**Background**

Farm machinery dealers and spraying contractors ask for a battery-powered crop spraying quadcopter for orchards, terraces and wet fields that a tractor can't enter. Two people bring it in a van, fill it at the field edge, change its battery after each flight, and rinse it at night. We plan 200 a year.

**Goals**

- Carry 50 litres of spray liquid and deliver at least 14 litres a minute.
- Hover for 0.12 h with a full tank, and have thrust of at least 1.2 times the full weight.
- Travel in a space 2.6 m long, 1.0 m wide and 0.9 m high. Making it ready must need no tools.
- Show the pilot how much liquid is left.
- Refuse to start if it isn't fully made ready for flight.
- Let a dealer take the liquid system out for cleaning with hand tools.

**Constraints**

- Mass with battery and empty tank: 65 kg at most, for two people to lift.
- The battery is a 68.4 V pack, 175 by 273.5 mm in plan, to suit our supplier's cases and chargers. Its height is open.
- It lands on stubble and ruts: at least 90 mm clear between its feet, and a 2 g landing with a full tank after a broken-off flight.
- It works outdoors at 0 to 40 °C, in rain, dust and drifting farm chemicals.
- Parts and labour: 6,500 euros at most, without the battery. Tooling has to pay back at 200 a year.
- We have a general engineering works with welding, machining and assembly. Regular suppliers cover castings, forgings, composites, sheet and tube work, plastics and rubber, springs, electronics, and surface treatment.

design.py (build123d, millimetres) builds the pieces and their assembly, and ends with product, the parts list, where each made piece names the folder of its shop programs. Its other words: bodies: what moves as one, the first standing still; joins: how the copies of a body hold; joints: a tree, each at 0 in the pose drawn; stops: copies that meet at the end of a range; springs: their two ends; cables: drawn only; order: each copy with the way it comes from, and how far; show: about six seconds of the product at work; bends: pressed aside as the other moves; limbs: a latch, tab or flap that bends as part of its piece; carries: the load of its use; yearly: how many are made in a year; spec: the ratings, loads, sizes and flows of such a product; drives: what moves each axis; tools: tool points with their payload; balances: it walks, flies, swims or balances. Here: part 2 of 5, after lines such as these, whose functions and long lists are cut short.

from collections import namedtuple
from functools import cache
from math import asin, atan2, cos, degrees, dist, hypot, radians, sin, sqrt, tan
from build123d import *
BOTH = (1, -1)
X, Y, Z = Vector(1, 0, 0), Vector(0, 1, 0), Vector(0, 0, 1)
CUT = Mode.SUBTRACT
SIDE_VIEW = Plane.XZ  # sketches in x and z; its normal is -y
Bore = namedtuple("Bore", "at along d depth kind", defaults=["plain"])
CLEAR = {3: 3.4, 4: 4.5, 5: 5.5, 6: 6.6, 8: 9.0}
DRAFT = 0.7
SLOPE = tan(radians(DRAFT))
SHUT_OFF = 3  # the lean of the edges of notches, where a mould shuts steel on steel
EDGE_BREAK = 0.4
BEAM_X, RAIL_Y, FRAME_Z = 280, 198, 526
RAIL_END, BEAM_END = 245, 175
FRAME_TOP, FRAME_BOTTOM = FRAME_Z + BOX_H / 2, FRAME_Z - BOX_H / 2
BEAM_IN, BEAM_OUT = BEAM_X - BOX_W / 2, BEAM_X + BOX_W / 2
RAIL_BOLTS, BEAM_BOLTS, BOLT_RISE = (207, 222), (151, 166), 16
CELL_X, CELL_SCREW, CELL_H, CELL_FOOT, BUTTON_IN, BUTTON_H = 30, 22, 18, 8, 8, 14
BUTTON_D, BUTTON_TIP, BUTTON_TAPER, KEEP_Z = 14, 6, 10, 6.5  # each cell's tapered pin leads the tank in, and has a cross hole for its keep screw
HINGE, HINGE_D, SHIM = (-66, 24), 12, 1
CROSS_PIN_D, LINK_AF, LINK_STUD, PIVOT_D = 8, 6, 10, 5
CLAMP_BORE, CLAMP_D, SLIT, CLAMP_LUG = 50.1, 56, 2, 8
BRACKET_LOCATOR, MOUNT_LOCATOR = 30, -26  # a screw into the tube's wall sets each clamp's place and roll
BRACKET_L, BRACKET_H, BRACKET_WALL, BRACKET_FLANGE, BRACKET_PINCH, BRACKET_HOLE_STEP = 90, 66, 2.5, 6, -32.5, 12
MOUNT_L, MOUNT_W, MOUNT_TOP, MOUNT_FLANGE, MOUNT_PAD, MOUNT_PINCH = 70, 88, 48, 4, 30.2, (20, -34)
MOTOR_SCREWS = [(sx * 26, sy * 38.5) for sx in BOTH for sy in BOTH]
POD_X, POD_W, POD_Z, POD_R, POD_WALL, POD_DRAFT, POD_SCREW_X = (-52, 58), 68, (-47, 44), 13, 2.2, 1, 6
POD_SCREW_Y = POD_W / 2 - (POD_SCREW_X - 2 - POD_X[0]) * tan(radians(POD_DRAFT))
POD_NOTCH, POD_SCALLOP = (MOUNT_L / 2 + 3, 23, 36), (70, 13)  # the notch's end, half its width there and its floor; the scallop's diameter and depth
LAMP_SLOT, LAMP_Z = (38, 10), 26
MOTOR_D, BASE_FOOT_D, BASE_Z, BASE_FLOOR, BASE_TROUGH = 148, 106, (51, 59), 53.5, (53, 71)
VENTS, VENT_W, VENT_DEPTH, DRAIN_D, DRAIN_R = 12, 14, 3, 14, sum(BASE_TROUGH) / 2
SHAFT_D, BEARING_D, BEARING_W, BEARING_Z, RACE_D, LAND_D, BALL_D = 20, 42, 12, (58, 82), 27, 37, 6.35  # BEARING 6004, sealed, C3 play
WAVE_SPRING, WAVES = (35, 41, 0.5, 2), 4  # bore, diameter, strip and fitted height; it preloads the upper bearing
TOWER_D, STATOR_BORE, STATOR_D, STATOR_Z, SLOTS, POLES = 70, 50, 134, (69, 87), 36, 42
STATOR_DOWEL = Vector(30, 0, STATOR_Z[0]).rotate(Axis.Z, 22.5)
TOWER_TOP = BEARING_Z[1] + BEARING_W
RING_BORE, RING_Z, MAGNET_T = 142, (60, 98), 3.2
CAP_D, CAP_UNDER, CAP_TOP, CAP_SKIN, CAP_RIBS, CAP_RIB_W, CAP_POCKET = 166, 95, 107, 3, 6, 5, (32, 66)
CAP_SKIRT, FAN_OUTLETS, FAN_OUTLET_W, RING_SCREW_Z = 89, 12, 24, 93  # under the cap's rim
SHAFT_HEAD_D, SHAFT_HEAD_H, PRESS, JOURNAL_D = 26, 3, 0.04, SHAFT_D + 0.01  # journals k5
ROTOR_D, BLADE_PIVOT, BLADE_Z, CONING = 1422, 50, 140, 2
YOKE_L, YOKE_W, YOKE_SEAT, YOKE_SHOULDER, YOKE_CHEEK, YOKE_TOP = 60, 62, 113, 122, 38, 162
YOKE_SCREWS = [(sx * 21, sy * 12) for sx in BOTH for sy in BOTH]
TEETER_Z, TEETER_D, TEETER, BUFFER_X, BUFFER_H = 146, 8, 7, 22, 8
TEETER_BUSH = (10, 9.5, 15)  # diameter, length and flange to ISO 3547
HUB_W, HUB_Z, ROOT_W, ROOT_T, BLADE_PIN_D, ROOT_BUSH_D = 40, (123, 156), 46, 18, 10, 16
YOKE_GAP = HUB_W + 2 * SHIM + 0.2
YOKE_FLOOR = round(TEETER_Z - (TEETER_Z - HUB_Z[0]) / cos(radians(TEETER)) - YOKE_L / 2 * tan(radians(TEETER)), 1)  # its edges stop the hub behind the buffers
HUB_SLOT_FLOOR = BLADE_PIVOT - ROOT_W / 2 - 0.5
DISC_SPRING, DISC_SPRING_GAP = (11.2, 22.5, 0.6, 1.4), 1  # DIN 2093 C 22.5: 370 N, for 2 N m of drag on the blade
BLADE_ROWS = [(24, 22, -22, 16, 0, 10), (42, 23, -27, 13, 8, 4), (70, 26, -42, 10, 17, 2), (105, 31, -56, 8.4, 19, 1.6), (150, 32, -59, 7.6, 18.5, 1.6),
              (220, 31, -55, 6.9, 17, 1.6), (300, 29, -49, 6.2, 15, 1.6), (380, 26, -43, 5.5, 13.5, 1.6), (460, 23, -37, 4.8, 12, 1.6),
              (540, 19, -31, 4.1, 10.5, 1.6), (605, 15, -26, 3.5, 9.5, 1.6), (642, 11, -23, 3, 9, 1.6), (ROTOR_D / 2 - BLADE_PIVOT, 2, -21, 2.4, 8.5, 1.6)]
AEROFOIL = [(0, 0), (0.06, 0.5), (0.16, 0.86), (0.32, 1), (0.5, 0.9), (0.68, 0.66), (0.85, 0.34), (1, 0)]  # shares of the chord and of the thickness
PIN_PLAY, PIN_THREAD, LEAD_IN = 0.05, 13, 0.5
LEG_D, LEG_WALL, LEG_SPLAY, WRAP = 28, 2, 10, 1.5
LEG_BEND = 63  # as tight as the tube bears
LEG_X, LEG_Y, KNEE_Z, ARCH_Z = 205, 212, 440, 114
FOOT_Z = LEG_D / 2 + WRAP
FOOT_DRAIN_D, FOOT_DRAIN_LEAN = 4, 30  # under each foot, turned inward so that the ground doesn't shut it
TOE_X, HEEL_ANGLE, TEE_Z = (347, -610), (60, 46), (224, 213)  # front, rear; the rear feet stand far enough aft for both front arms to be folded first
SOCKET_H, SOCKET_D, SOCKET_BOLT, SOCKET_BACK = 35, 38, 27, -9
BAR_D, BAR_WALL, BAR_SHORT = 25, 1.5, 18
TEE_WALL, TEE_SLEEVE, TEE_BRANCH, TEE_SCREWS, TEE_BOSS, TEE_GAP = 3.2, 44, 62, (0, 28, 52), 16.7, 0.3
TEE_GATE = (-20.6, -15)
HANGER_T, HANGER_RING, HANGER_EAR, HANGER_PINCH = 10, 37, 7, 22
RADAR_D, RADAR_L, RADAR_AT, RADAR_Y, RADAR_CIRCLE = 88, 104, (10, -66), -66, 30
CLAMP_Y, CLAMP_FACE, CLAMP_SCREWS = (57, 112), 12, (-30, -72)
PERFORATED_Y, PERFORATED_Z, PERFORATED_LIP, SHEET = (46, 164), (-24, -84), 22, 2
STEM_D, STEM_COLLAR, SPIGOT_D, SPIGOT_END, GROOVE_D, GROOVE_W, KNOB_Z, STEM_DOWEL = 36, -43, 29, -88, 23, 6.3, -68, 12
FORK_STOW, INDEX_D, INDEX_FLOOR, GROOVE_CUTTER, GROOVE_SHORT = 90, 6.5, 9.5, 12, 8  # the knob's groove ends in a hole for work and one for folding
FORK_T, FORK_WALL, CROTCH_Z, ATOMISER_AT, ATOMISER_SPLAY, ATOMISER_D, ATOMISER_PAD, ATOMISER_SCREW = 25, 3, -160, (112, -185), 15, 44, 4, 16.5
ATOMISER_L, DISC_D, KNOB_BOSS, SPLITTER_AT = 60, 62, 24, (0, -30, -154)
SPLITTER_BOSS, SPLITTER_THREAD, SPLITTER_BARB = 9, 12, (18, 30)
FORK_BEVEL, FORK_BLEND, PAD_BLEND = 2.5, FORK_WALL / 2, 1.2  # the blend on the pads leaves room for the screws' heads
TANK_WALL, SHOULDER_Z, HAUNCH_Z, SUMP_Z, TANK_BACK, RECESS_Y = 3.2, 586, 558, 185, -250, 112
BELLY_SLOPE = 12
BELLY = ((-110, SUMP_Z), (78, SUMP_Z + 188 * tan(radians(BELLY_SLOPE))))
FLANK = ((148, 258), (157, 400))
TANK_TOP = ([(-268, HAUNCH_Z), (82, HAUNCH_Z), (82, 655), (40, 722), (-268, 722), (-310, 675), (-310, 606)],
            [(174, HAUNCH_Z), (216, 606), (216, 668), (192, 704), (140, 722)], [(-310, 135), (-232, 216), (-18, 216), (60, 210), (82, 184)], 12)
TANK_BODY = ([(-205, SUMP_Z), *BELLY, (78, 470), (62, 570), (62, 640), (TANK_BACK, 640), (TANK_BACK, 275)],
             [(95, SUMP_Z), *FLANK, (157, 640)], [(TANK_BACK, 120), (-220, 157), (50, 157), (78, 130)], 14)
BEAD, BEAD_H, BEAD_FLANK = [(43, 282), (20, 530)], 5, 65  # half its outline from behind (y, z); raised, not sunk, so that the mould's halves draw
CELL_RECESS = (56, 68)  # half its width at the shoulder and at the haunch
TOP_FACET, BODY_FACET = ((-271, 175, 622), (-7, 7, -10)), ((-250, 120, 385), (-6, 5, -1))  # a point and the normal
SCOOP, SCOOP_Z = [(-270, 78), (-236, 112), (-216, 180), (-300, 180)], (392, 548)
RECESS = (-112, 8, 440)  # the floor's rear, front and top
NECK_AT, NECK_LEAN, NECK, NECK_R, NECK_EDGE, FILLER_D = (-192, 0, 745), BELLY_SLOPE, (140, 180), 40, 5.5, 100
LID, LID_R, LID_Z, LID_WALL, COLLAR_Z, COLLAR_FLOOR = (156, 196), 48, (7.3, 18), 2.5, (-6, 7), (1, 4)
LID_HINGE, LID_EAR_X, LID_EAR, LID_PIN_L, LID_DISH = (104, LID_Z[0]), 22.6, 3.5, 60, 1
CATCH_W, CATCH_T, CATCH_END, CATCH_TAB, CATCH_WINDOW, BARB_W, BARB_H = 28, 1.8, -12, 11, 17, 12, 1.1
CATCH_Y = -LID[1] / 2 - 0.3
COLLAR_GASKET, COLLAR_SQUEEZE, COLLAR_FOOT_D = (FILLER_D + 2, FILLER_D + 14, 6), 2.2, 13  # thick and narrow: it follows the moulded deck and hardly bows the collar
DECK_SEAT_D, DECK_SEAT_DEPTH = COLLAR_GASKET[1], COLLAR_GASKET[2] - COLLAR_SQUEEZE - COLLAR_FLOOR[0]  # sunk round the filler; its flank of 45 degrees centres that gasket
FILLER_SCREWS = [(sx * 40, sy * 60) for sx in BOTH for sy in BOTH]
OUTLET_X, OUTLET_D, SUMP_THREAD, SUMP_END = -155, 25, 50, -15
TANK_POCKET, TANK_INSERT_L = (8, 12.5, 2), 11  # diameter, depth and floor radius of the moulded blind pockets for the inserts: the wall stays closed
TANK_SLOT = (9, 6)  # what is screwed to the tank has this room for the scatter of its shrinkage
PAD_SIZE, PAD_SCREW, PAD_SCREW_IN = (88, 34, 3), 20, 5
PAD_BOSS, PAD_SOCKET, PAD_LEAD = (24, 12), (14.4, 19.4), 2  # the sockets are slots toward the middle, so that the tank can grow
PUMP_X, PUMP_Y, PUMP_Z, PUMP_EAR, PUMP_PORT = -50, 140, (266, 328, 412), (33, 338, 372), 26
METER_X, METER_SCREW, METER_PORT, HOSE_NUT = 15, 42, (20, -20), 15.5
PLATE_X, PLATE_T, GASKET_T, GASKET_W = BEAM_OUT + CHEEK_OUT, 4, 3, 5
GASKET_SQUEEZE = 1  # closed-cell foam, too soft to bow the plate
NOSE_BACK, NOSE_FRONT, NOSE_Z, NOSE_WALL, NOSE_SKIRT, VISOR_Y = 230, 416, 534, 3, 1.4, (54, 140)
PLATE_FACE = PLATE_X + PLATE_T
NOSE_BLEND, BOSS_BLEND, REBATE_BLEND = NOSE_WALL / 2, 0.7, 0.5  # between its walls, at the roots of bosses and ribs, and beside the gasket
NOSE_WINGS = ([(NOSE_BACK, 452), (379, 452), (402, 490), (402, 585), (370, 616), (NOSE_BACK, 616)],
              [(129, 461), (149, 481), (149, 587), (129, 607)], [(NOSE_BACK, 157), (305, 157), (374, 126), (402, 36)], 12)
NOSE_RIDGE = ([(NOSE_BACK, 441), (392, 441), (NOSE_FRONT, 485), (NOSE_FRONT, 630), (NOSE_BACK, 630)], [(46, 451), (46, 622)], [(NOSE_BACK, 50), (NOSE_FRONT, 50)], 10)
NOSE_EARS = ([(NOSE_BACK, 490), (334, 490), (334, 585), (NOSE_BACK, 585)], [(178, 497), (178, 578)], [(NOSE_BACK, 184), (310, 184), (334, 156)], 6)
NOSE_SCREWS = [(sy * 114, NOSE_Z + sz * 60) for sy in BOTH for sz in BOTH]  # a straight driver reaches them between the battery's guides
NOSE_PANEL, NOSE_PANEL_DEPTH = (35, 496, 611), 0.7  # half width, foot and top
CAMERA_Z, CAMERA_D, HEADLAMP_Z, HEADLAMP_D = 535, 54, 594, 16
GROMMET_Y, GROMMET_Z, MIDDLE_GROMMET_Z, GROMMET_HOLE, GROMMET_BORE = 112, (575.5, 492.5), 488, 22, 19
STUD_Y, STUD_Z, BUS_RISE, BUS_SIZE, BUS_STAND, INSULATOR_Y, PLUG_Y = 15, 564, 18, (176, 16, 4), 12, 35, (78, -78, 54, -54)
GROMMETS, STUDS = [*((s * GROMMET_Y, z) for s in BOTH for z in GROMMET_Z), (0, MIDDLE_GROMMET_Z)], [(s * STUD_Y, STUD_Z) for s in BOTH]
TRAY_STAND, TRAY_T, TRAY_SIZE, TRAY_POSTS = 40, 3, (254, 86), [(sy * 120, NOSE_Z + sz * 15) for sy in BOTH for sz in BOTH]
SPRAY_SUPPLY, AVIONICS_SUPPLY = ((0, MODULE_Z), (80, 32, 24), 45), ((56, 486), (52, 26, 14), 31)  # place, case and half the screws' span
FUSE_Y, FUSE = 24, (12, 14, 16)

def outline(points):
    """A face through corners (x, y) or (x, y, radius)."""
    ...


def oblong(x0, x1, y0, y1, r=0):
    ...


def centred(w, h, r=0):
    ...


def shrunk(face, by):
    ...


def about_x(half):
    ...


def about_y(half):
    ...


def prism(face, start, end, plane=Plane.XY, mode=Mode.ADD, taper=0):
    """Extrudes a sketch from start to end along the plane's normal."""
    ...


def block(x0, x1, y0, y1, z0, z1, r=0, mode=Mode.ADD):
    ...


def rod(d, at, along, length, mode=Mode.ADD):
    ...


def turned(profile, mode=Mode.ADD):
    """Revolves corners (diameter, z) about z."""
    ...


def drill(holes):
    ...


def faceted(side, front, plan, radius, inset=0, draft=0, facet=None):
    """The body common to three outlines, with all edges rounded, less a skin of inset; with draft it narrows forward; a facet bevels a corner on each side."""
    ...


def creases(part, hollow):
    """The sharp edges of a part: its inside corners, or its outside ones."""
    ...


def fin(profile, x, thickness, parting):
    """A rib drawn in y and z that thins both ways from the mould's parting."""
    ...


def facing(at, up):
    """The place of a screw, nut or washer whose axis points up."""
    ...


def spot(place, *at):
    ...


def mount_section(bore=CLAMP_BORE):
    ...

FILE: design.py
MOUNT_HOLES = [
    *(Bore((x, y, MOUNT_TOP), -Z, CLEAR[5], MOUNT_FLANGE) for x, y in MOTOR_SCREWS),
    *(Bore((s * MOUNT_PINCH[0], CLAMP_LUG, MOUNT_PINCH[1]), -Y, CLEAR[5], CLAMP_LUG - SLIT / 2) for s in BOTH),
    *(Bore((s * MOUNT_PINCH[0], -CLAMP_LUG, MOUNT_PINCH[1]), Y, 5, CLAMP_LUG - SLIT / 2, "tap") for s in BOTH),
    *(Bore((x, s * MOUNT_PAD, 0), Y * -s, 4, 6, "tap") for x, s in ((POD_SCREW_X, 1), (POD_SCREW_X, -1), (MOUNT_LOCATOR, 1)))]
MOUNT_BORE = Bore((MOUNT_L / 2, 0, 0), -X, CLAMP_BORE, MOUNT_L, "ream")


def make_motor_mount():
    with BuildPart() as mount:
        prism(mount_section(), -MOUNT_L / 2, MOUNT_L / 2, Plane.YZ)
        block(-MOUNT_L, MOUNT_L, -SLIT / 2, SLIT / 2, -50, 0, mode=CUT)
        drill([MOUNT_BORE, *MOUNT_HOLES])
    return mount.part


def pod_body(inset=0):
    """A drafted cup along the arm, which swells round the tube at its mouth."""
    with BuildPart() as body:
        prism(oblong(inset - POD_W / 2, POD_W / 2 - inset, POD_Z[0] + inset, POD_Z[1] - inset, POD_R - inset), POD_X[0], POD_X[1] - inset, Plane.YZ, taper=POD_DRAFT)
        fillet(body.edges().group_by(Axis.X)[-1], 8 - inset)
        add(Solid.make_cone(38 - inset, 30 - inset, 80, Plane.YZ.offset(POD_X[0]).rotated((90, 0, 0))))
    return body.part


def pod_notches():
    """The notch for the mount, which widens toward the mouth, and the scallops there."""
    (end, half, floor), (scallop, depth), mouth = POD_NOTCH, POD_SCALLOP, POD_X[0]
    with BuildPart() as notches:
        prism(outline(about_x([(mouth, half + (end - mouth) * tan(radians(SHUT_OFF))), (end, half, 2)])), floor, 2 * POD_Z[1])
        rod(scallop, (mouth + depth - scallop / 2, -POD_W, 0), Y, 2 * POD_W)
    return notches.part


def pod_room():
    """What the core forms: the inside, the notches and the lamp's slot."""
    with BuildPart() as room:
        add(pod_notches())
        add(pod_body(POD_WALL))
        for s in BOTH:
            prism(oblong(s * (MOUNT_PAD - 21 * SLOPE), s * 40, -5, 5), MOUNT_L / 2 + 21, POD_SCREW_X - 5, Plane.YZ, CUT, DRAFT)
        prism(oblong(-LAMP_SLOT[0] / 2, LAMP_SLOT[0] / 2, LAMP_Z - LAMP_SLOT[1] / 2, LAMP_Z + LAMP_SLOT[1] / 2, 4.5), POD_X[1] - 5, POD_X[1], Plane.YZ)
    return room.part


POD_HOLES = [Bore((POD_SCREW_X, s * (POD_SCREW_Y + 0.1), 0), Y * -s, CLEAR[4], 4) for s in BOTH]


def make_motor_pod():
    with BuildPart() as pod:
        add(pod_body())
        add(pod_room(), mode=CUT)
        drill(POD_HOLES)
    return pod.part


# ---------------------------------------------------------------- motor

BASE_UNDERSIDE = [(BASE_FOOT_D - 2 * EDGE_BREAK, MOUNT_TOP), (BASE_FOOT_D, MOUNT_TOP + EDGE_BREAK), (BASE_FOOT_D, BASE_Z[0]), (MOTOR_D - 2 * EDGE_BREAK, BASE_Z[0]), (MOTOR_D, BASE_Z[0] + EDGE_BREAK)]
BASE_TOPSIDE = [(MOTOR_D, BASE_Z[1] - EDGE_BREAK), (MOTOR_D - 2 * EDGE_BREAK, BASE_Z[1]), (TOWER_D, BASE_Z[1]), (TOWER_D, STATOR_Z[0]),
                (STATOR_BORE - 0.04, STATOR_Z[0]), (STATOR_BORE - 0.04, TOWER_TOP - LEAD_IN), (STATOR_BORE - 0.04 - 2 * LEAD_IN, TOWER_TOP)]
SEAT_D, SLIDING_SEAT_D = BEARING_D - 0.01, BEARING_D + 0.02  # the lower outer ring is pressed against the land and takes the lift; the upper one slides on its spring
SPRING_LAND = BEARING_Z[1] - WAVE_SPRING[3]
BASE_INSIDE = [(SLIDING_SEAT_D + 2 * LEAD_IN, TOWER_TOP), (SLIDING_SEAT_D, TOWER_TOP - LEAD_IN), (SLIDING_SEAT_D, SPRING_LAND), (LAND_D, SPRING_LAND),
               (LAND_D, BEARING_Z[0] + BEARING_W), (SEAT_D, BEARING_Z[0] + BEARING_W), (SEAT_D, BEARING_Z[0] - 1), (SEAT_D + 2, BEARING_Z[0] - 2), (SEAT_D + 2, BASE_Z[0] + 2), (72, BASE_Z[0] + 2), (76, MOUNT_TOP)]
BASE_DOWEL_HOLE = Bore(STATOR_DOWEL, -Z, PIVOT_D - 0.02, 5, "blind ream")
BASE_SCREW_HOLES = [Bore((x, y, BASE_Z[1]), -Z, 5, BASE_Z[1] - MOUNT_TOP, "tap") for x, y in MOTOR_SCREWS]
BASE_DRAINS = [Bore(Vector(DRAIN_R, 0, BASE_FLOOR).rotate(Axis.Z, k * 360 / VENTS), -Z, DRAIN_D, BASE_FLOOR - BASE_Z[0]) for k in range(VENTS)]


def make_motor_base():
    with BuildPart() as base:
        turned(BASE_UNDERSIDE + BASE_TOPSIDE + BASE_INSIDE)
        turned([(2 * r, z) for r, z in ((BASE_TROUGH[0], BASE_FLOOR), (BASE_TROUGH[1], BASE_FLOOR), (BASE_TROUGH[1], BASE_Z[1]), (BASE_TROUGH[0], BASE_Z[1]))], CUT)
        with Locations((0, 0, BASE_Z[1])), PolarLocations(BASE_TROUGH[1], VENTS):
            Box(10, VENT_W, 2 * VENT_DEPTH, mode=CUT)
        drill([*BASE_SCREW_HOLES, *BASE_DRAINS, BASE_DOWEL_HOLE])
    return base.part


SKIRT_D = RING_BORE + PRESS
CAP_OUTSIDE = [(SKIRT_D - 2 * LEAD_IN, CAP_SKIRT), (SKIRT_D, CAP_SKIRT + LEAD_IN), (SKIRT_D, RING_Z[1]), (CAP_D - 10, RING_Z[1]), (CAP_D, CAP_TOP - 4), (CAP_D, CAP_TOP - 1), (CAP_D - 2, CAP_TOP)]
CAP_INSIDE = [(SHAFT_D + 2 * LEAD_IN, CAP_TOP), (SHAFT_D, CAP_TOP - LEAD_IN), (SHAFT_D, TOWER_TOP), (SHAFT_HEAD_D, TOWER_TOP), (SHAFT_HEAD_D, CAP_UNDER), (2 * CAP_POCKET[1], CAP_UNDER), (2 * CAP_POCKET[1], CAP_SKIRT)]
CAP_HOLES = [Bore((x, y, CAP_UNDER), Z, 6, CAP_TOP - CAP_UNDER, "tap") for x, y in YOKE_SCREWS]
RING_SCREWS = [Rot(0, 0, (k + 0.5) * 360 / CAP_RIBS) * facing((MOTOR_D / 2 - 0.1, 0, RING_SCREW_Z), X) for k in range(CAP_RIBS)]
SKIRT_HOLES = [Bore(place.z_axis.direction * SKIRT_D / 2 + Z * RING_SCREW_Z, -place.z_axis.direction, 3, 5.5, "tap") for place in RING_SCREWS]


def cap_pocket():
    """The room between two of the ribs that fan the windings."""
    with BuildSketch() as pocket:
        Circle(CAP_POCKET[1])
        Circle(CAP_POCKET[0], mode=CUT)
        with PolarLocations(CAP_POCKET[1], CAP_RIBS, 180 / CAP_RIBS):
            Rectangle(2 * CAP_POCKET[1], CAP_RIB_W, mode=CUT)
    face = pocket.faces().sort_by(Axis.X)[0]
    return face.fillet_2d(6.5, face.vertices())


def fan_outlet():
    """A way out under the rim for the air that comes in by the base and rises through the windings."""
    return oblong(CAP_POCKET[1] - 12, CAP_D / 2 + 7, -FAN_OUTLET_W / 2, FAN_OUTLET_W / 2, 6.5).rotate(Axis.Z, 180 / FAN_OUTLETS)


def make_motor_cap():
    with BuildPart() as cap:
        turned(CAP_OUTSIDE + CAP_INSIDE)
        for k in range(CAP_RIBS):
            prism(cap_pocket().rotate(Axis.Z, k * 360 / CAP_RIBS), CAP_UNDER, CAP_TOP - CAP_SKIN, mode=CUT)
        for k in range(FAN_OUTLETS):
            prism(fan_outlet().rotate(Axis.Z, k * 360 / FAN_OUTLETS), CAP_SKIRT, CAP_TOP - CAP_SKIN, mode=CUT)
        drill(CAP_HOLES + SKIRT_HOLES)
    return cap.part


SHAFT_END = BEARING_Z[0] + 0.4
SHAFT_PROFILE = [(SHAFT_D - 2 * LEAD_IN, SHAFT_END), (JOURNAL_D, SHAFT_END + LEAD_IN), (JOURNAL_D, TOWER_TOP), (SHAFT_D + PRESS, TOWER_TOP + 1), (SHAFT_D + PRESS, CAP_TOP),
                 (SHAFT_HEAD_D - 0.1, CAP_TOP), (SHAFT_HEAD_D - 0.1, CAP_TOP + SHAFT_HEAD_H - LEAD_IN), (SHAFT_HEAD_D - 0.1 - 2 * LEAD_IN, CAP_TOP + SHAFT_HEAD_H)]
SHAFT_HOLE = Bore((0, 0, SHAFT_END), Z, 8, 17, "blind tap")


def make_motor_shaft():
    with BuildPart() as shaft:
        turned([(0, SHAFT_END), *SHAFT_PROFILE, (0, CAP_TOP + SHAFT_HEAD_H)])
        drill([SHAFT_HOLE])
    return shaft.part


SPACER = (SHAFT_D + 0.5, 25, BEARING_Z[1] - BEARING_Z[0] - BEARING_W)


def ring(bore, d, height, edge=0):
    with BuildPart() as part:
        turned([(bore, 0), (d, 0), (d, height), (bore, height)])
        if edge:
            chamfer(part.edges().filter_by(GeomType.CIRCLE), edge)
    return part.part


def make_bearing_spacer():
    return ring(*SPACER)


# ---------------------------------------------------------------- rotor

def yoke_section():
    return outline(about_y([(YOKE_L / 2, CAP_TOP), (YOKE_L / 2, YOKE_SHOULDER, 2), (YOKE_CHEEK / 2, YOKE_SHOULDER, 3), (YOKE_CHEEK / 2, YOKE_TOP, 15)]))


YOKE_HOLES = [Bore((x, y, YOKE_SEAT), -Z, CLEAR[6], YOKE_SEAT - CAP_TOP) for x, y in YOKE_SCREWS]
YOKE_POCKETS = [Bore((x, y, YOKE_FLOOR), -Z, 11, YOKE_FLOOR - YOKE_SEAT, "flat") for x, y in (*YOKE_SCREWS, *((s * BUFFER_X, 0) for s in BOTH))]
YOKE_PIN_HOLE = Bore((0, YOKE_W / 2, TEETER_Z), -Y, TEETER_D, YOKE_W, "ream")


def make_rotor_yoke():
    with BuildPart() as yoke:
        prism(yoke_section(), -YOKE_W / 2, YOKE_W / 2, SIDE_VIEW)
        block(-YOKE_L, YOKE_L, -YOKE_GAP / 2, YOKE_GAP / 2, YOKE_FLOOR, YOKE_TOP, mode=CUT)
        rod(SHAFT_HEAD_D, (0, 0, CAP_TOP), Z, YOKE_FLOOR - CAP_TOP, CUT)
        drill([*YOKE_HOLES, *YOKE_POCKETS, YOKE_PIN_HOLE])
    return yoke.part


HUB_PIN_HOLES = [Bore((s * BLADE_PIVOT, 0, HUB_Z[1]), -Z, BLADE_PIN_D, HUB_Z[1] - HUB_Z[0], "ream") for s in BOTH]
HUB_LIGHTENING = [Bore((sx * 17, sy * 10, HUB_Z[1]), -Z, 7, HUB_Z[1] - HUB_Z[0]) for sx in BOTH for sy in BOTH]
HUB_TEETER_HOLE = Bore((0, HUB_W / 2, TEETER_Z), -Y, TEETER_BUSH[0], HUB_W, "ream")
HUB_SLOT = (BLADE_Z - ROOT_T / 2 - SHIM - DISC_SPRING_GAP, BLADE_Z + ROOT_T / 2 + SHIM)


def hub_plan():
    with BuildSketch() as plan:
        SlotCenterToCenter(2 * BLADE_PIVOT, HUB_W)
    return plan.sketch


def make_rotor_hub():
    with BuildPart() as hub:
        prism(hub_plan(), *HUB_Z)
        for s in BOTH:
            block(s * HUB_SLOT_FLOOR, s * 2 * BLADE_PIVOT, -HUB_W, HUB_W, *HUB_SLOT, mode=CUT)
        drill([*HUB_PIN_HOLES, *HUB_LIGHTENING, HUB_TEETER_HOLE])
    return hub.part


def blade_stations():
    """The rows, and between each two a further one on a smooth curve."""
    rows, stations = [BLADE_ROWS[0], *BLADE_ROWS, BLADE_ROWS[-1]], BLADE_ROWS[:1]
    for before, a, b, after in zip(rows, rows[1:], rows[2:], rows[3:]):
        bow = lambda k: ((b[k] - before[k]) / (b[0] - before[0]) - (after[k] - a[k]) / (after[0] - a[0])) * (b[0] - a[0]) / 8
        stations += [tuple((a[k] + b[k]) / 2 + bow(k) for k in range(len(a))), b]
    return stations


def blade_line(row, hand, skin):
    """Points from leading to trailing edge: on the back (skin 1) or the face (-1)."""
    x, lead, trail, thick, angle, land = row
    camber = 0.04 * (lead - trail) * min(angle / 7, 1)
    points = []
    for t, full in AEROFOIL:
        y = lead + t * (trail - lead)
        mean = (x - BLADE_ROWS[0][0]) * tan(radians(CONING)) + y * tan(radians(angle)) + 4 * camber * t * (1 - t)
        points.append(Vector(x, hand * y, mean + skin * (land + (thick - land) * full) / 2))
    return points


def chord_curve(points):
    return Edge.make_spline(points, parameters=[abs((p.Y - points[0].Y) / (points[-1].Y - points[0].Y)) for p in points])


def blade_section(row, hand):
    back, face = blade_line(row, hand, 1), blade_line(row, hand, -1)
    return Wire([chord_curve(back), Edge.make_line(back[-1], face[-1]), chord_curve(face), Edge.make_line(face[0], back[0])])


def root_plan():
    with BuildSketch() as plan:
        Circle(ROOT_W / 2)
        add(oblong(0, BLADE_ROWS[0][0] + 1, -ROOT_W / 2, ROOT_W / 2))
    return plan.sketch


def blade(hand):
    """One solid moulding round a steel bush; its eye bears 5.4 kN at full speed with 33 MPa."""
    with BuildPart() as body:
        prism(root_plan(), 0, ROOT_T / 2, taper=1)
        mirror(about=Plane.XY)
        add(Solid.make_loft([blade_section(row, hand) for row in blade_stations()]))
        Cylinder(ROOT_BUSH_D / 2, ROOT_T, mode=CUT)
    return body.part


# ---------------------------------------------------------------- landing gear

def leg_line(end, side=1):
    """The knee and the toe of the front (0) or rear (1) leg."""
    knee = Vector(BOTH[end] * LEG_X, side * LEG_Y, KNEE_Z)
    spread = hypot(TOE_X[end] - knee.X, KNEE_Z - FOOT_Z) * tan(radians(LEG_SPLAY))
    return knee, Vector(TOE_X[end], side * (LEG_Y + spread), FOOT_Z)


def on_leg(end, z, side=1):
    knee, toe = leg_line(end, side)
    return knee + (toe - knee) * ((KNEE_Z - z) / (KNEE_Z - FOOT_Z))


def bend_reach(angle):
    return LEG_BEND * tan(radians(angle / 2))


def foot_line(end, side):
    """The foot is one bend: the ways down into it and up out of it, its heel, and the corner of the arch."""
    knee, toe = leg_line(end, side)
    down, back = (toe - knee).normalized(), X * -BOTH[end]
    up = back.rotate(Axis((0, 0, 0), down.cross(back)), HEEL_ANGLE[end])
    heel = toe + back * (bend_reach(down.get_angle(back)) + bend_reach(HEEL_ANGLE[end]))
    return down, up, heel, heel + up * ((ARCH_Z - FOOT_Z) / up.Z)


def hoop_bends(end, side):
    """Knee, foot and arch of the front or rear half, each as its start, its heading there and its end."""
    (knee, toe), (down, up, heel, arch) = leg_line(end, side), foot_line(end, side)
    along = (foot_line(1 - end, side)[3] - arch).normalized()
    at_knee, at_toe, at_heel, at_arch = map(bend_reach, (down.get_angle(-Z), down.get_angle(heel - toe), HEEL_ANGLE[end], up.get_angle(along)))
    return [(knee + Z * at_knee, -Z, knee + down * at_knee), (toe - down * at_toe, down, heel + up * at_heel), (arch - up * at_arch, up, arch + along * at_arch)]


def hoop_path(side):
    """Straights and bends by turns, from the front socket to the rear one."""
    front, rear = ([Edge.make_tangent_arc(*bend) for bend in hoop_bends(end, side)] for end in (0, 1))
    edges, last = [], Vector(LEG_X, side * LEG_Y, FRAME_BOTTOM)
    for bend in front + [Edge.make_tangent_arc(arc @ 1, -(arc % 1), arc @ 0) for arc in rear[::-1]]:
        edges, last = [*edges, Edge.make_line(last, bend @ 0), bend], bend @ 1
    return [*edges, Edge.make_line(last, (-LEG_X, side * LEG_Y, FRAME_BOTTOM))]


def tee_normal(end):
    knee, toe = leg_line(end)
    return (knee - toe).cross(Y).normalized()


def foot_drain(end, side):
    """Through wrap and wall where the bend is lowest."""
    lowest = foot_line(end, side)[2] + X * BOTH[end] * bend_reach(HEEL_ANGLE[end])
    inward = Z.rotate(Axis.X, -side * FOOT_DRAIN_LEAN)
    return Bore(lowest - inward * FOOT_Z, inward, FOOT_DRAIN_D, WRAP + 2 * LEG_WALL)


def hoop_holes(side):
    tees = [Bore(on_leg(end, z, side) + tee_normal(end) * LEG_D / 2, -tee_normal(end), CLEAR[4], LEG_D) for end, z in enumerate(TEE_Z)]
    drains = [foot_drain(end, side) for end in (0, 1)]
    return tees + drains + [Bore((s * LEG_X, side * (LEG_Y + LEG_D / 2), FRAME_BOTTOM - SOCKET_H / 2), Y * -side, CLEAR[5], LEG_D) for s in BOTH]


def swept_tube(edges, d, bore, holes=()):
    with BuildPart() as tube:
        with BuildSketch(Plane(edges[0] @ 0, z_dir=edges[0] % 0)):
            Circle(d / 2)
            Circle(bore / 2, mode=CUT)
        sweep(path=Wire(edges))
        drill(holes)
    return tube.part


def make_landing_hoop_left():
    return swept_tube(hoop_path(1), LEG_D, LEG_D - 2 * LEG_WALL, hoop_holes(1))


def make_landing_hoop_right():
    return swept_tube(hoop_path(-1), LEG_D, LEG_D - 2 * LEG_WALL, hoop_holes(-1))


SOCKET_Y = LEG_Y - RAIL_Y
SOCKET_HOLES = [*(Bore((s * SOCKET_BOLT, 0, 0), -Z, 6, 17, "blind tap") for s in BOTH), Bore((0, SOCKET_Y + SOCKET_D / 2, -SOCKET_H / 2), -Y, CLEAR[5], 6),
                Bore((0, SOCKET_BACK, -SOCKET_H / 2), Y, 5, 10, "tap")]
SOCKET_BORE = Bore((0, SOCKET_Y, 0), -Z, LEG_D + 0.3, SOCKET_H, "ream")


def socket_section(bore=SOCKET_BORE.d):
    with BuildSketch() as section:
        add(outline(about_y([(SOCKET_BOLT + 7, SOCKET_BACK, 6), (SOCKET_BOLT + 7, 7, 6), (SOCKET_D / 2, 7, 4), (SOCKET_D / 2, SOCKET_Y + SOCKET_D / 2, 14.5)])))
        with Locations((0, SOCKET_Y)):
            Circle(bore / 2, mode=CUT)
    return section.sketch


def make_leg_socket():
    with BuildPart() as socket:
        prism(socket_section(), -SOCKET_H, 0)
        drill([SOCKET_BORE, *SOCKET_HOLES])
    return socket.part


def crossbar_end(end):
    return on_leg(end, TEE_Z[end]).Y - BAR_SHORT


def crossbar_holes(end):
    return [Bore((s * (crossbar_end(end) + BAR_SHORT - x), 0, BAR_D / 2), -Z, CLEAR[4], BAR_D) for s in BOTH for x in TEE_SCREWS[1:]]


def crossbar(end):
    with BuildPart() as bar:
        with BuildSketch(Plane.YZ):
            Circle(BAR_D / 2)
            Circle(BAR_D / 2 - BAR_WALL, mode=CUT)
        extrude(amount=crossbar_end(end), both=True)
        drill(crossbar_holes(end))
    return bar.part


def make_front_crossbar():
    return crossbar(0)


def make_rear_crossbar():
    return crossbar(1)


def tee_leg(hand):
    return Vector(sin(radians(LEG_SPLAY)), hand * cos(radians(LEG_SPLAY)), 0)


def tee_body(hand):
    """The outside of half a tee: the crossbar runs along x."""
    leg, bar, half = LEG_D / 2, BAR_D / 2, TEE_SLEEVE / 2
    with BuildPart() as body:
        sleeve = outline([(-half, 0), (-half, leg), (1 - half, leg + TEE_WALL), (half - 1, leg + TEE_WALL), (half, leg), (half, 0)])
        revolve(sleeve.rotate(Axis.Z, hand * (90 - LEG_SPLAY)), Axis((0, 0, 0), tee_leg(hand)))
        revolve(outline([(0, 0), (0, bar + TEE_WALL), (TEE_BRANCH - 1, bar + TEE_WALL), (TEE_BRANCH, bar), (TEE_BRANCH, 0)]), Axis.X)
        with Locations(*((x, 0, TEE_BOSS) for x in TEE_SCREWS)):
            Cone(5.5, 5, 6, align=(Align.CENTER, Align.CENTER, Align.MAX))
        split(bisect_by=Plane.XY.offset(TEE_GAP))
        split(bisect_by=Plane.XY.offset(TEE_BOSS), keep=Keep.BOTTOM)
        block(TEE_GATE[0], TEE_GATE[0] + 2, hand * (TEE_GATE[1] - 2), hand * (TEE_GATE[1] + 2), TEE_GAP, 2.5)  # pad for the gate
    return body.part


def tee_room(hand):
    with BuildPart() as room:
        rod(LEG_D, tee_leg(hand) * -TEE_BRANCH, tee_leg(hand), 2 * TEE_BRANCH)
        rod(BAR_D, (0, 0, 0), X, 2 * TEE_BRANCH)
        for x in TEE_SCREWS:
            rod(CLEAR[4], (x, 0, 0), Z, TEE_BOSS)
    return room.part


def tee_half(hand):
    with BuildPart() as half:
        add(tee_body(hand))
        add(tee_room(hand), mode=CUT)
    return half.part


def make_tee_half_a():
    return tee_half(1)


def make_tee_half_b():
    return tee_half(-1)


PINCH_HOLES = [Bore((HANGER_EAR, HANGER_PINCH, HANGER_T / 2), -X, CLEAR[4], HANGER_EAR - SLIT / 2), Bore((-HANGER_EAR - 2, HANGER_PINCH, HANGER_T / 2), X, 4, HANGER_EAR + 1, "tap")]
RADAR_HOLES = [Bore(Vector(*RADAR_AT, HANGER_T) + Vector(RADAR_CIRCLE, 0, 0).rotate(Axis.Z, 45 + 90 * k), -Z, CLEAR[4], HANGER_T) for k in range(4)]
CLAMP_HOLES = [Bore((CLAMP_FACE, y, HANGER_T / 2), -X, 4, 12, "tap") for y in CLAMP_SCREWS]


def hanger_section(radar):
    """A slit ring for the crossbar, with the radar's end plate or a plain tail under it."""
    with BuildSketch() as section:
        Circle(HANGER_RING / 2)
        add(oblong(-HANGER_EAR - 2, HANGER_EAR, 0, HANGER_PINCH + 6, 2))
        if radar:
            add(oblong(-10, 14, RADAR_AT[1], 0))
            with Locations(RADAR_AT):
                Circle(RADAR_D / 2 + 2)
                Circle(8, mode=CUT)
        else:
            add(oblong(0, CLAMP_FACE, CLAMP_SCREWS[1] - 7, 0, 2))
        Circle(BAR_D / 2 + 0.05, mode=CUT)
        add(oblong(-SLIT / 2, SLIT / 2, 0, 40), mode=CUT)
    return section.sketch


def make_radar_hanger():
    with BuildPart() as hanger:
        prism(hanger_section(True), 0, HANGER_T)
        drill(PINCH_HOLES + RADAR_HOLES)
    return hanger.part


def make_bar_clamp():
    with BuildPart() as clamp:
        prism(hanger_section(False), 0, HANGER_T)
        drill(PINCH_HOLES + CLAMP_HOLES)
    return clamp.part


PERFORATIONS = [(98 + 14 * k, z, 8) for k in range(5) for z in (-43, -59)] + [(y, z, CLEAR[4]) for y in CLAMP_Y for z in CLAMP_SCREWS]


def make_perforated_bracket():
    top, bottom = PERFORATED_Z
    with BuildPart() as bracket:
        prism(outline([(0, top), (0, bottom, 2 * SHEET), (PERFORATED_LIP, bottom), (PERFORATED_LIP, bottom + SHEET), (SHEET, bottom + SHEET, SHEET), (SHEET, top)]),
              -PERFORATED_Y[0], -PERFORATED_Y[1], SIDE_VIEW)
        drill([Bore((0, y, z), X, d, SHEET) for y, z, d in PERFORATIONS])
    return bracket.part


# ---------------------------------------------------------------- spray forks

STEM_TOP = -BRACKET_H / 2
STEM_DOWEL_HOLE = Bore((STEM_DOWEL, 0, STEM_TOP), -Z, 5.1, 5, "blind")


def on_spigot(z, play=0):
    """A corner of the spigot, which tapers like its moulded socket."""
    return SPIGOT_D + play - 2 * SLOPE * (STEM_COLLAR - z), z


SPIGOT = [on_spigot(SPIGOT_END, -2), on_spigot(SPIGOT_END + 1), on_spigot(STEM_COLLAR), (STEM_D - 2 * EDGE_BREAK, STEM_COLLAR), (STEM_D, STEM_COLLAR + EDGE_BREAK)]
STEM_RIM = [(STEM_D, STEM_TOP - EDGE_BREAK), (STEM_D - 2 * EDGE_BREAK, STEM_TOP)]
SPIGOT_BORE = (14, 37)
INDEX_HOLES = [Bore(out * SPIGOT_D / 2 + Z * KNOB_Z, -out, INDEX_D, SPIGOT_D / 2 - INDEX_FLOOR, "flat") for out in (Y, Y.rotate(Axis.Z, FORK_STOW))]


def stem_groove():
    with BuildSketch() as groove:
        with BuildLine(mode=Mode.PRIVATE):
            middle = CenterArc((0, 0), (GROOVE_D + GROOVE_CUTTER) / 2, 90 + GROOVE_SHORT, FORK_STOW - 2 * GROOVE_SHORT)
        SlotArc(middle, GROOVE_CUTTER)
    return groove.sketch

def make_fork_stem():
    bore, floor = SPIGOT_BORE[0], SPIGOT_END + SPIGOT_BORE[1]
    with BuildPart() as stem:
        turned([(CLEAR[6], floor), (bore, floor), (bore, SPIGOT_END), *SPIGOT, *STEM_RIM, (CLEAR[6], STEM_TOP)])
        prism(stem_groove(), KNOB_Z - GROOVE_W / 2, KNOB_Z + GROOVE_W / 2, mode=CUT)
        drill([STEM_DOWEL_HOLE, *INDEX_HOLES])
    return stem.part


ATOMISER_SEATS = [Rot(0, 0, turn) * Pos(ATOMISER_AT[0], 0, ATOMISER_AT[1]) * Rot(0, -ATOMISER_SPLAY, 0) for turn in (0, 180)]
FORK_TOP, FORK_FOOT = STEM_COLLAR - 0.2, -200
FORK_HOLES = [*(Bore(spot(seat, 0, s * ATOMISER_SCREW, 0), seat.z_axis.direction, CLEAR[3], ATOMISER_PAD) for seat in ATOMISER_SEATS for s in BOTH), Bore((20, 0, -98), -X, 7, 8)]


def fork_tip(x, z):
    return tuple(spot(ATOMISER_SEATS[0], x, 0, z))[::2]


def fork_blank(inset):
    """Both arms, drafted from below: bevelled outside, rounded inside."""
    with BuildPart() as arms:
        prism(outline([(0, -98 - 1.2 * inset), (*fork_tip(17 - 2 * inset, 20 - 0.8 * inset), 8 - inset), fork_tip(17 - 2 * inset, -18), (0, FORK_FOOT)]), -FORK_T, FORK_T, SIDE_VIEW)
        prism(centred(400, FORK_T - 2 * inset), FORK_FOOT, FORK_TOP, mode=Mode.INTERSECT, taper=DRAFT)
        backs = [e for e in arms.edges() if abs(e.center().Y) > 1 and e.center().X > 1 and e.center().Z > FORK_FOOT + 5]
        if inset:
            fillet(backs, FORK_BLEND)
        else:
            chamfer(backs, FORK_BEVEL)
        mirror(about=Plane.YZ)
    return arms.part


def under_fork():
    """What lies below the fork's lower edges, from the side."""
    return outline(about_y([(20, CROTCH_Z), fork_tip(-26, 0), fork_tip(70, 0), (fork_tip(70, 0)[0], FORK_FOOT - 30)]))


def fork_body():
    _, y, z = SPLITTER_AT
    with BuildPart() as pad:
        prism(Face(Wire.make_circle(ATOMISER_D / 2)).moved(Pos(ATOMISER_AT[0], 0)), FORK_FOOT, CROTCH_Z, taper=DRAFT)
        split(bisect_by=Plane(ATOMISER_SEATS[0]).offset(ATOMISER_PAD), keep=Keep.BOTTOM)
    with BuildPart() as body:
        add([fork_blank(0), pad.part, pad.part.mirror(Plane.YZ)])
        turned([(0, CROTCH_Z), (STEM_D + 2 * SLOPE * (FORK_TOP - CROTCH_Z), CROTCH_Z), (STEM_D, FORK_TOP), (0, FORK_TOP)])
        add(Solid.make_cone(7, 6.7, KNOB_BOSS - 14, Plane((0, 14, KNOB_Z), z_dir=Y)))
        prism(under_fork(), -60, 60, SIDE_VIEW, CUT)
        fillet([e for e in creases(body.part, hollow=True) if e.center().Z < CROTCH_Z - 1], PAD_BLEND)
        fillet([e for e in creases(body.part, hollow=True) if e.center().Z > CROTCH_Z + 1], FORK_BLEND)
        add(Solid.make_cone(SPLITTER_BOSS, SPLITTER_BOSS - 0.2, z + 6 - CROTCH_Z, Plane((0, y, CROTCH_Z))))
        prism(oblong(-1.8, 1.8, y - SPLITTER_BOSS - 0.5, 0), CROTCH_Z, z + 6, taper=DRAFT)
    return body.part


def fork_room():
    """The socket, drawn upward, and the stem's bore and the arms' channels, drawn downward."""
    waist = on_spigot(SPIGOT_END - 2, 0.3)
    with BuildPart() as room:
        turned([(0, FORK_FOOT), (waist[0] + 2 * SLOPE * (waist[1] - FORK_FOOT), FORK_FOOT), waist, on_spigot(FORK_TOP - 0.8, 0.3), on_spigot(FORK_TOP, 1.9), (0, FORK_TOP)])
        add(fork_blank(FORK_WALL))
    return room.part


def fork_moulding():
    with BuildPart() as fork:
        add(fork_body())
        add(fork_room(), mode=CUT)
        drill([Bore((0, KNOB_BOSS, KNOB_Z), -Y, 7, 8), Bore((0, KNOB_BOSS, KNOB_Z), -Y, 6.4, KNOB_BOSS), Bore(Vector(SPLITTER_AT) - Z * 6, Z, SPLITTER_THREAD + 0.5, 12)])
    return fork.part


def make_spray_fork():
    with BuildPart() as fork:
        add(fork_moulding())
        drill(FORK_HOLES)
    return fork.part


# ---------------------------------------------------------------- tank

NECK_PLACE = Pos(*NECK_AT) * Rot(0, -NECK_LEAN, 0)
METER_PLACE = Pos(METER_X, 0, SUMP_Z + (METER_X - BELLY[0][0]) * tan(radians(BELLY_SLOPE))) * Rot(0, -BELLY_SLOPE, 0)
CELL_PLACES = [Pos(CELL_X, RAIL_Y, FRAME_TOP), Pos(CELL_X, -RAIL_Y, FRAME_TOP) * Rot(0, 0, 180), Pos(-BEAM_X, 0, FRAME_TOP) * Rot(0, 0, 90)]
PAD_PLACES = [cell * Pos(0, -BUTTON_IN, CELL_H + BUTTON_H) for cell in CELL_PLACES]
# inserts, their z pointing out of the tank
PAD_NUTS = [pad * facing((s * PAD_SCREW, -PAD_SCREW_IN, PAD_SIZE[2]), -Z) for pad in PAD_PLACES for s in BOTH]
PUMP_NUTS = [facing((PUMP_X + s * PUMP_EAR[0], side * RECESS_Y, z), Y * side) for side in BOTH for s in BOTH for z in PUMP_EAR[1:]]
METER_NUTS = [METER_PLACE * facing((0, s * METER_SCREW, 0), -Z) for s in BOTH]
FILLER_NUTS = [NECK_PLACE * Pos(x, y, 0) for x, y in FILLER_SCREWS]


def on_flank(x, z, side):
    (y0, z0), (y1, z1) = FLANK
    return facing((x, side * (y0 + (y1 - y0) * (z - z0) / (z1 - z0)), z), (0, side * (z1 - z0), y0 - y1))


SPARE_NUTS = [*(facing((TANK_BACK, s * 72, z), -X) for s in BOTH for z in (296, 420)), *(on_flank(-172, 338, s) for s in BOTH)]
USED_NUTS = PAD_NUTS + PUMP_NUTS + METER_NUTS + FILLER_NUTS
OUTLET_HOLE = Bore((OUTLET_X, 0, SUMP_Z), Z, OUTLET_D, TANK_WALL + 1)


def tank_slots(points):
    """Screw slots that point to the middle of their pattern."""
    x0, y0 = (sum(values) / len(points) for values in zip(*points))
    with BuildSketch() as slots:
        for x, y in points:
            with Locations((x, y)):
                SlotOverall(*TANK_SLOT, rotation=degrees(atan2(y - y0, x - x0)))
    return slots.sketch


def tank_pocket(over=0):
    d, depth, r = TANK_POCKET
    return round_part([(0, -depth - over), (d, -depth - over, r), (d, 0), (0, 0)])


def pump_recess(inset):
    """The left flank's hollow, open downward, with walls at 45 degrees behind and above and steeper in front."""
    back, front, top = RECESS
    with BuildPart() as recess:
        prism(outline([(back, RECESS_Y), (front, RECESS_Y), (front + 40, RECESS_Y + 100), (back - 100, RECESS_Y + 100)]), 100, top + 100)
        prism(outline([(RECESS_Y, 100), (RECESS_Y, top), (RECESS_Y + 100, top + 100), (RECESS_Y + 100, 100)]), -400, 400, Plane.YZ, Mode.INTERSECT)
        fillet([e for e in recess.edges() if e.center().Y < RECESS_Y + 90 and e.center().Z > 110], 8)
        if inset:
            offset(amount=inset)
    return recess.part


def corner_scoop(inset):
    """The hollow in the left rear corner, where the hose comes down from the arm."""
    low, high = SCOOP_Z
    with BuildPart() as scoop:
        prism(outline(SCOOP), low - 30, high + 28)
        for z, s in zip(SCOOP_Z, BOTH):
            split(bisect_by=Plane((*SCOOP[1], z), z_dir=(-1, 0.6, s)))
        fillet([e for e in scoop.edges() if min(dist(SCOOP[1], (v.X, v.Y)) for v in e.vertices()) < 1], 6)
        if inset:
            offset(amount=inset)
    return scoop.part


def tank_top(inset):
    """The shoulders, with a recess over each load cell."""
    top, foot = CELL_RECESS
    with BuildPart() as part:
        add(faceted(*TANK_TOP, inset, facet=TOP_FACET))
        for x, s in ((CELL_X, -1), (TANK_BACK, 1)):  # the rear recess runs right across, so that the mould's halves draw
            recess = outline([(s * (2 * foot - top), 2 * HAUNCH_Z - SHOULDER_Z), (s * top, SHOULDER_Z, 6), (-s * 100, SHOULDER_Z), (-s * 100, 500)])
            prism(Pos(x, 0) * shrunk(recess, -inset), -300, 300, SIDE_VIEW, CUT)
    return part.part


def tank_trunk(inset):
    """What hangs through the frame, with a tapered bead down its back."""
    with BuildPart() as part:
        add(faceted(*TANK_BODY, inset, facet=BODY_FACET))
        foot = shrunk(outline(about_y(BEAD)), inset * tan(radians(45 - BEAD_FLANK / 2)))
        prism(foot, TANK_BACK + inset, TANK_BACK + inset - BEAD_H, Plane.YZ, taper=BEAD_FLANK)
    return part.part


@cache
def tank_body(inset=0):
    with BuildPart() as neck:
        prism(centred(NECK[0] - 2 * inset, NECK[1] - 2 * inset, NECK_R - inset), -70, -inset)
        fillet(neck.edges().group_by(Axis.Z)[-1], NECK_EDGE - inset)
        seat, floor = DECK_SEAT_D + 2 * inset * tan(radians(45 / 2)), -inset - DECK_SEAT_DEPTH
        turned([(0, floor), (seat, floor), (seat + 2 * DECK_SEAT_DEPTH, -inset), (0, -inset)], CUT)
    with BuildPart() as body:
        add(tank_top(inset))
        for part, radius in ((tank_trunk(inset), 4), (neck.part.moved(NECK_PLACE), 2)):
            add(part)
            fillet(body.edges(Select.NEW), radius + inset)
        for hollow in (pump_recess(inset), corner_scoop(inset)):
            add([hollow, hollow.mirror(SIDE_VIEW)], mode=CUT)
    return body.part


def make_tank():
    d, floor = TANK_POCKET[0] + 2 * TANK_WALL, -TANK_POCKET[1] - TANK_WALL
    boss = round_part([(0, floor), (d, floor, TANK_POCKET[2] + TANK_WALL), (d, -5.5), (d + 3.5, -1), (0, -1)])
    with BuildPart() as tank:
        add(tank_body())
        add(tank_body(TANK_WALL), mode=CUT)
        for part, mode in ((boss, Mode.ADD), (tank_pocket(), CUT)):
            add([part.moved(place) for place in USED_NUTS + SPARE_NUTS], mode=mode)
        drill([Bore(NECK_AT, -NECK_PLACE.z_axis.direction, FILLER_D, DECK_SEAT_DEPTH + TANK_WALL + 1), OUTLET_HOLE])
    return tank.part


PAD_HOLES = [Bore((s * PAD_SCREW, -PAD_SCREW_IN, 0), Z, TANK_SLOT[1], PAD_SIZE[2]) for s in BOTH]
PAD_KEEP_HOLES = [Bore((0, s * PAD_SIZE[1] / 2, KEEP_Z - BUTTON_H), Y * -s, d, 8, kind) for s, d, kind in ((1, CLEAR[5], "plain"), (-1, 5, "tap"))]


def pad_boss():
    return centred(PAD_BOSS[0], PAD_SIZE[1], 4)


def pad_socket():
    return centred(*PAD_SOCKET, BUTTON_D / 2)


def make_tank_plate():
    with BuildPart() as plate:
        prism(centred(*PAD_SIZE[:2], 4), 0, PAD_SIZE[2])
        prism(pad_boss(), 0, -PAD_BOSS[1])
        prism(pad_socket(), 0, -PAD_BOSS[1], mode=CUT)
        chamfer(plate.faces().sort_by(Axis.Z)[0].inner_wires()[0].edges(), PAD_LEAD)
        drill(PAD_HOLES + PAD_KEEP_HOLES)
    return plate.part


def lid_outline(inset=0):
    return centred(LID[0] - 2 * inset, LID[1] - 2 * inset, LID_R - inset)


COLLAR_EAR_X = LID_EAR_X + LID_EAR + 0.3
COLLAR_HOLES = [Bore((s * (COLLAR_EAR_X + LID_EAR / 2), *LID_HINGE), X * -s, 3.9, LID_EAR) for s in BOTH]
LID_HOLES = [Bore((s * (LID_EAR_X + LID_EAR / 2), *LID_HINGE), X * -s, 4.3, LID_EAR) for s in BOTH]


def collar_underside():
    with BuildPart() as room:
        prism(lid_outline(LID_WALL), COLLAR_Z[0], COLLAR_FLOOR[0], taper=DRAFT)
        for at in FILLER_SCREWS:
            rod(COLLAR_FOOT_D, at, Z, COLLAR_FLOOR[0], CUT)  # feet that set the gasket's squeeze
    return room.part


def collar_moulding():
    (y, z), (low, high), wall = LID_HINGE, COLLAR_Z, LID[1] / 2 - 1
    with BuildPart() as collar:
        prism(lid_outline(), low, high, taper=DRAFT)
        add(collar_underside(), mode=CUT)
        prism(lid_outline(LID_WALL), high, COLLAR_FLOOR[1], mode=CUT, taper=DRAFT)
        add([fin([(wall, low), (y + 5.4, low), (y + 5, z + 5, 4.5), (y - 5, z + 5, 4.5), (y - 5.2, high - 1), (wall, high - 1)], s * COLLAR_EAR_X, LID_EAR, low) for s in BOTH])
        prism(oblong(-LID_PIN_L / 2, LID_PIN_L / 2, wall, y + 18, 1), low, 2 * z - LID_Z[1], taper=DRAFT)  # the open lid lies on this ledge
        add(fin([(-wall, low), (CATCH_Y - BARB_H, low), (CATCH_Y - BARB_H, low + 0.6), (-wall, low + 9)], 0, BARB_W, low))
        drill([Bore((0, 0, 0), Z, FILLER_D, high)])
        prism(tank_slots(FILLER_SCREWS), COLLAR_FLOOR[1], 0, mode=CUT, taper=DRAFT)
    return collar.part


def make_filler_collar():
    with BuildPart() as collar:
        add(collar_moulding())
        drill(COLLAR_HOLES)
    return collar.part


BASKET_RIM, BASKET_TOP = FILLER_D + 6, COLLAR_FLOOR[1] + 1
SEAL, SEAL_SQUEEZE, LID_RIBS = (BASKET_RIM + 2, BASKET_RIM + 18, 6), 2.2, (-28, -10, 10, 28)  # the seal lies on the collar, outside the basket


def lid_underside():
    with BuildPart() as room:
        prism(lid_outline(LID_WALL), LID_Z[0], LID_Z[1] - LID_WALL - LID_DISH / 2, taper=DRAFT)
        fillet(room.edges().group_by(Axis.Z)[-1], 1.5)
    return room.part


def catch_window():
    return oblong(-CATCH_WINDOW / 2, CATCH_WINDOW / 2, COLLAR_Z[0] - 0.05, 3)


def lid_moulding():
    (y, z), top, wall, rib = LID_HINGE, LID_Z[1], LID[1] / 2 - 1, sum(SEAL[:2]) / 2
    seat = COLLAR_FLOOR[1] + SEAL[2] - SEAL_SQUEEZE
    with BuildPart() as lid:
        prism(lid_outline(), z, top, taper=DRAFT)
        fillet(lid.edges().group_by(Axis.Z)[-1], 4)
        add(lid_underside(), mode=CUT)
        prism(lid_outline(24), top, top - LID_DISH, mode=CUT, taper=30)
        turned([(rib - 2.4, seat), (rib + 2.4, seat), (rib + 2.8, top - 2), (rib - 2.8, top - 2)])
        inner, outer, over = SEAL[0] / 2 - 12, SEAL[1] / 2 + 1, seat + SEAL_SQUEEZE + 0.3
        add([fin(about_y([(inner, seat), (inner + 3, over), (outer, over), (outer + 3, seat), (wall - 0.5, seat), (wall - 0.5, top - 4), (wall - 3, top - 2)]), x, 1.8, top) for x in LID_RIBS])
        add([fin([(wall, z), (y - 5, z), (y - 4.9, z - 5, 4), (y + 4.9, z - 5, 4), (y + 5, z), (y + 4.9, z + 5, 4), (wall, z + 5)], s * LID_EAR_X, LID_EAR, z) for s in BOTH])
        add(fin([(-wall, z + 3), (CATCH_Y - CATCH_T + 0.1, z + 3, 2), (CATCH_Y - CATCH_T, z), (CATCH_Y - CATCH_T + 0.2, CATCH_END), (CATCH_Y - 0.2, CATCH_END), (CATCH_Y, z), (-wall, z)], 0, CATCH_W, z))
        prism(catch_window(), wall, wall + 6, SIDE_VIEW, CUT)
        prism(oblong(-CATCH_WINDOW / 2, CATCH_WINDOW / 2, CATCH_END, CATCH_END + 2.2), 1 - CATCH_Y, CATCH_TAB - CATCH_Y, SIDE_VIEW, taper=DRAFT)  # thumb tab
        drill([Bore((0, 0, z), Z, 12, 20)])
    return lid.part


def make_tank_lid():
    with BuildPart() as lid:
        add(lid_moulding())
        drill(LID_HOLES)
    return lid.part


def make_lid_seal():
    return ring(*SEAL)


def make_collar_gasket():
    return ring(*COLLAR_GASKET)


# ---------------------------------------------------------------- nose

FLANGE_X, RIM_X = PLATE_FACE + GASKET_T - GASKET_SQUEEZE, PLATE_X + 0.5


@cache
def nose_body(inset=0, ears=True):
    with BuildPart() as body:
        for shape in (NOSE_WINGS, NOSE_RIDGE, NOSE_EARS)[:2 + ears]:
            add(faceted(*shape, inset, DRAFT))
        split(bisect_by=Plane.YZ.offset(BEAM_IN - 10))
        fillet(creases(body.part, hollow=True), NOSE_BLEND + inset)
    return body.part


def nose_mouth(inset):
    """The section of wings, ridge and their blends at the gasket."""
    drawn_in = (FLANGE_X - NOSE_BACK) * SLOPE
    with BuildSketch() as mouth:
        for _, front, _, radius in (NOSE_WINGS, NOSE_RIDGE):
            add(shrunk(outline([(*p, radius) for p in about_y(front)]), drawn_in - NOSE_BLEND))
        offset(amount=-NOSE_BLEND - inset, kind=Kind.ARC)
    return mouth.sketch


def nose_plan():
    """What lies ahead of the cover's rim and of the two visors over the beam, from above."""
    inner, outer = VISOR_Y
    with BuildPart() as ahead:
        block(RIM_X, NOSE_FRONT + 40, -220, 220, 400, 670)
        for s in BOTH:
            prism(outline([(RIM_X, s * inner), (BEAM_IN, s * (inner + 2)), (BEAM_IN, s * (outer - 2)), (RIM_X, s * outer)]), NOSE_Z, 670)
    return ahead.part


def make_nose_cover():
    with BuildPart() as rebate:  # the back plate and its gasket lie in it
        add(nose_body(NOSE_SKIRT))
        block(NOSE_BACK, FLANGE_X, -200, 200, 400, 700, mode=Mode.INTERSECT)
        fillet(rebate.faces().sort_by(Axis.X)[-1].edges(), REBATE_BLEND)
    with BuildPart() as pockets:
        for s in BOTH:
            prism(oblong(s * 146.4, s * 200, 400, 700), RIM_X, NOSE_FRONT, Plane.YZ, taper=DRAFT)
        add(faceted(*NOSE_EARS, NOSE_WALL, DRAFT), mode=Mode.INTERSECT)
        fillet([e for e in creases(pockets.part, hollow=False) if e.center().X > FLANGE_X], NOSE_BLEND)
    with BuildPart() as boss:
        turned([(6, 0), (11, 0), (12.6, 84), (4.6, 84), (6, 10)])
        prism(outline([(0.5, 4), (1.3, 84), (-1.3, 84), (-0.5, 4)]), -4.5, -16, SIDE_VIEW)  # a rib ties it to the wall
    with BuildPart() as room:
        add(nose_body(NOSE_WALL, ears=False))
        add([boss.part.moved(Plane.YZ.offset(PLATE_FACE).location * Pos(y, z) * Rot(0, 0, 180 * (z < NOSE_Z))) for y, z in NOSE_SCREWS], mode=CUT)
        fillet([e for e in creases(room.part, hollow=False) if e.center().X > FLANGE_X + 5], BOSS_BLEND)
    with BuildPart() as cover:
        add(nose_body())
        for hollow in (room, pockets, rebate):
            add(hollow.part, mode=CUT)
        add(nose_plan(), mode=Mode.INTERSECT)
        for s in BOTH:
            for z in (512, 540):
                prism(oblong(s * 148.5, s * 156, z, z + 24, 2), 336, 325, Plane.YZ, CUT, 2)  # vents
        prism(oblong(-NOSE_PANEL[0], *NOSE_PANEL, 8), NOSE_FRONT, NOSE_FRONT - NOSE_PANEL_DEPTH, Plane.YZ, CUT, 30)
        drill([Bore((NOSE_FRONT, 0, CAMERA_Z), -X, CAMERA_D + 0.3, 5), Bore((NOSE_FRONT, 0, HEADLAMP_Z), -X, HEADLAMP_D + 0.3, 5)])
    return cover.part


SUPPLY_SCREWS = [(y + s * span, z) for (y, z), _, span in (SPRAY_SUPPLY, AVIONICS_SUPPLY) for s in BOTH]
PLATE_TAPS = [Bore((y, z, PLATE_T), -Z, 4, PLATE_T, "tap") for y, z in
              (*TRAY_POSTS, *((sy * INSULATOR_Y, STUD_Z + sz * BUS_RISE) for sy in BOTH for sz in BOTH), *SUPPLY_SCREWS)]


def back_plate_section():
    with BuildSketch() as section:
        add(nose_mouth(NOSE_SKIRT + 0.3))
        add(oblong(-BEAM_END + 1.5, BEAM_END - 1.5, FRAME_BOTTOM + 1, FRAME_TOP, 4))
        for d, places in ((GROMMET_HOLE, GROMMETS + STUDS), (CLEAR[5], NOSE_SCREWS), (CLEAR[5], [(s * y, FRAME_Z + z * BOLT_RISE) for s in BOTH for y in BEAM_BOLTS for z in BOTH])):
            with Locations(*places):
                Circle(d / 2, mode=CUT)
    return section.sketch


def make_back_plate():
    with BuildPart() as plate:
        prism(back_plate_section(), 0, PLATE_T)
        drill(PLATE_TAPS)
    return plate.part


def nose_gasket_section():
    with BuildSketch() as section:
        add(nose_mouth(NOSE_SKIRT + 0.2))
        add(nose_mouth(NOSE_SKIRT + GASKET_W), mode=CUT)
    return section.sketch


def make_nose_gasket():
    with BuildPart() as gasket:
        prism(nose_gasket_section(), 0, GASKET_T)
    return gasket.part


BUS_TAPS = [Bore((y, BUS_RISE, BUS_SIZE[2]), -Z, 4, BUS_SIZE[2], "tap") for y in (*PLUG_Y, FUSE_Y, -FUSE_Y)]


def bus_bar_section():
    """The plus bar; turned half round about the point between the battery studs it is the minus bar."""
    half, low, high = BUS_SIZE[0] / 2, BUS_RISE - BUS_SIZE[1] / 2, BUS_RISE + BUS_SIZE[1] / 2
    with BuildSketch() as section:
        add(outline([(-half, low, 2), (STUD_Y - 12, low, 2), (STUD_Y - 12, -7, 3), (STUD_Y + 12, -7, 3), (STUD_Y + 12, low, 2), (half, low, 2), (half, high, 2), (-half, high, 2)]))
        with Locations((STUD_Y, 0)):
            Circle(CLEAR[6] / 2, mode=CUT)
        with Locations(*((s * INSULATOR_Y, BUS_RISE) for s in BOTH)):
            Circle(CLEAR[4] / 2, mode=CUT)
    return section.sketch


def make_bus_bar():
    with BuildPart() as bar:
        prism(bus_bar_section(), 0, BUS_SIZE[2])
        drill(BUS_TAPS)
    return bar.part
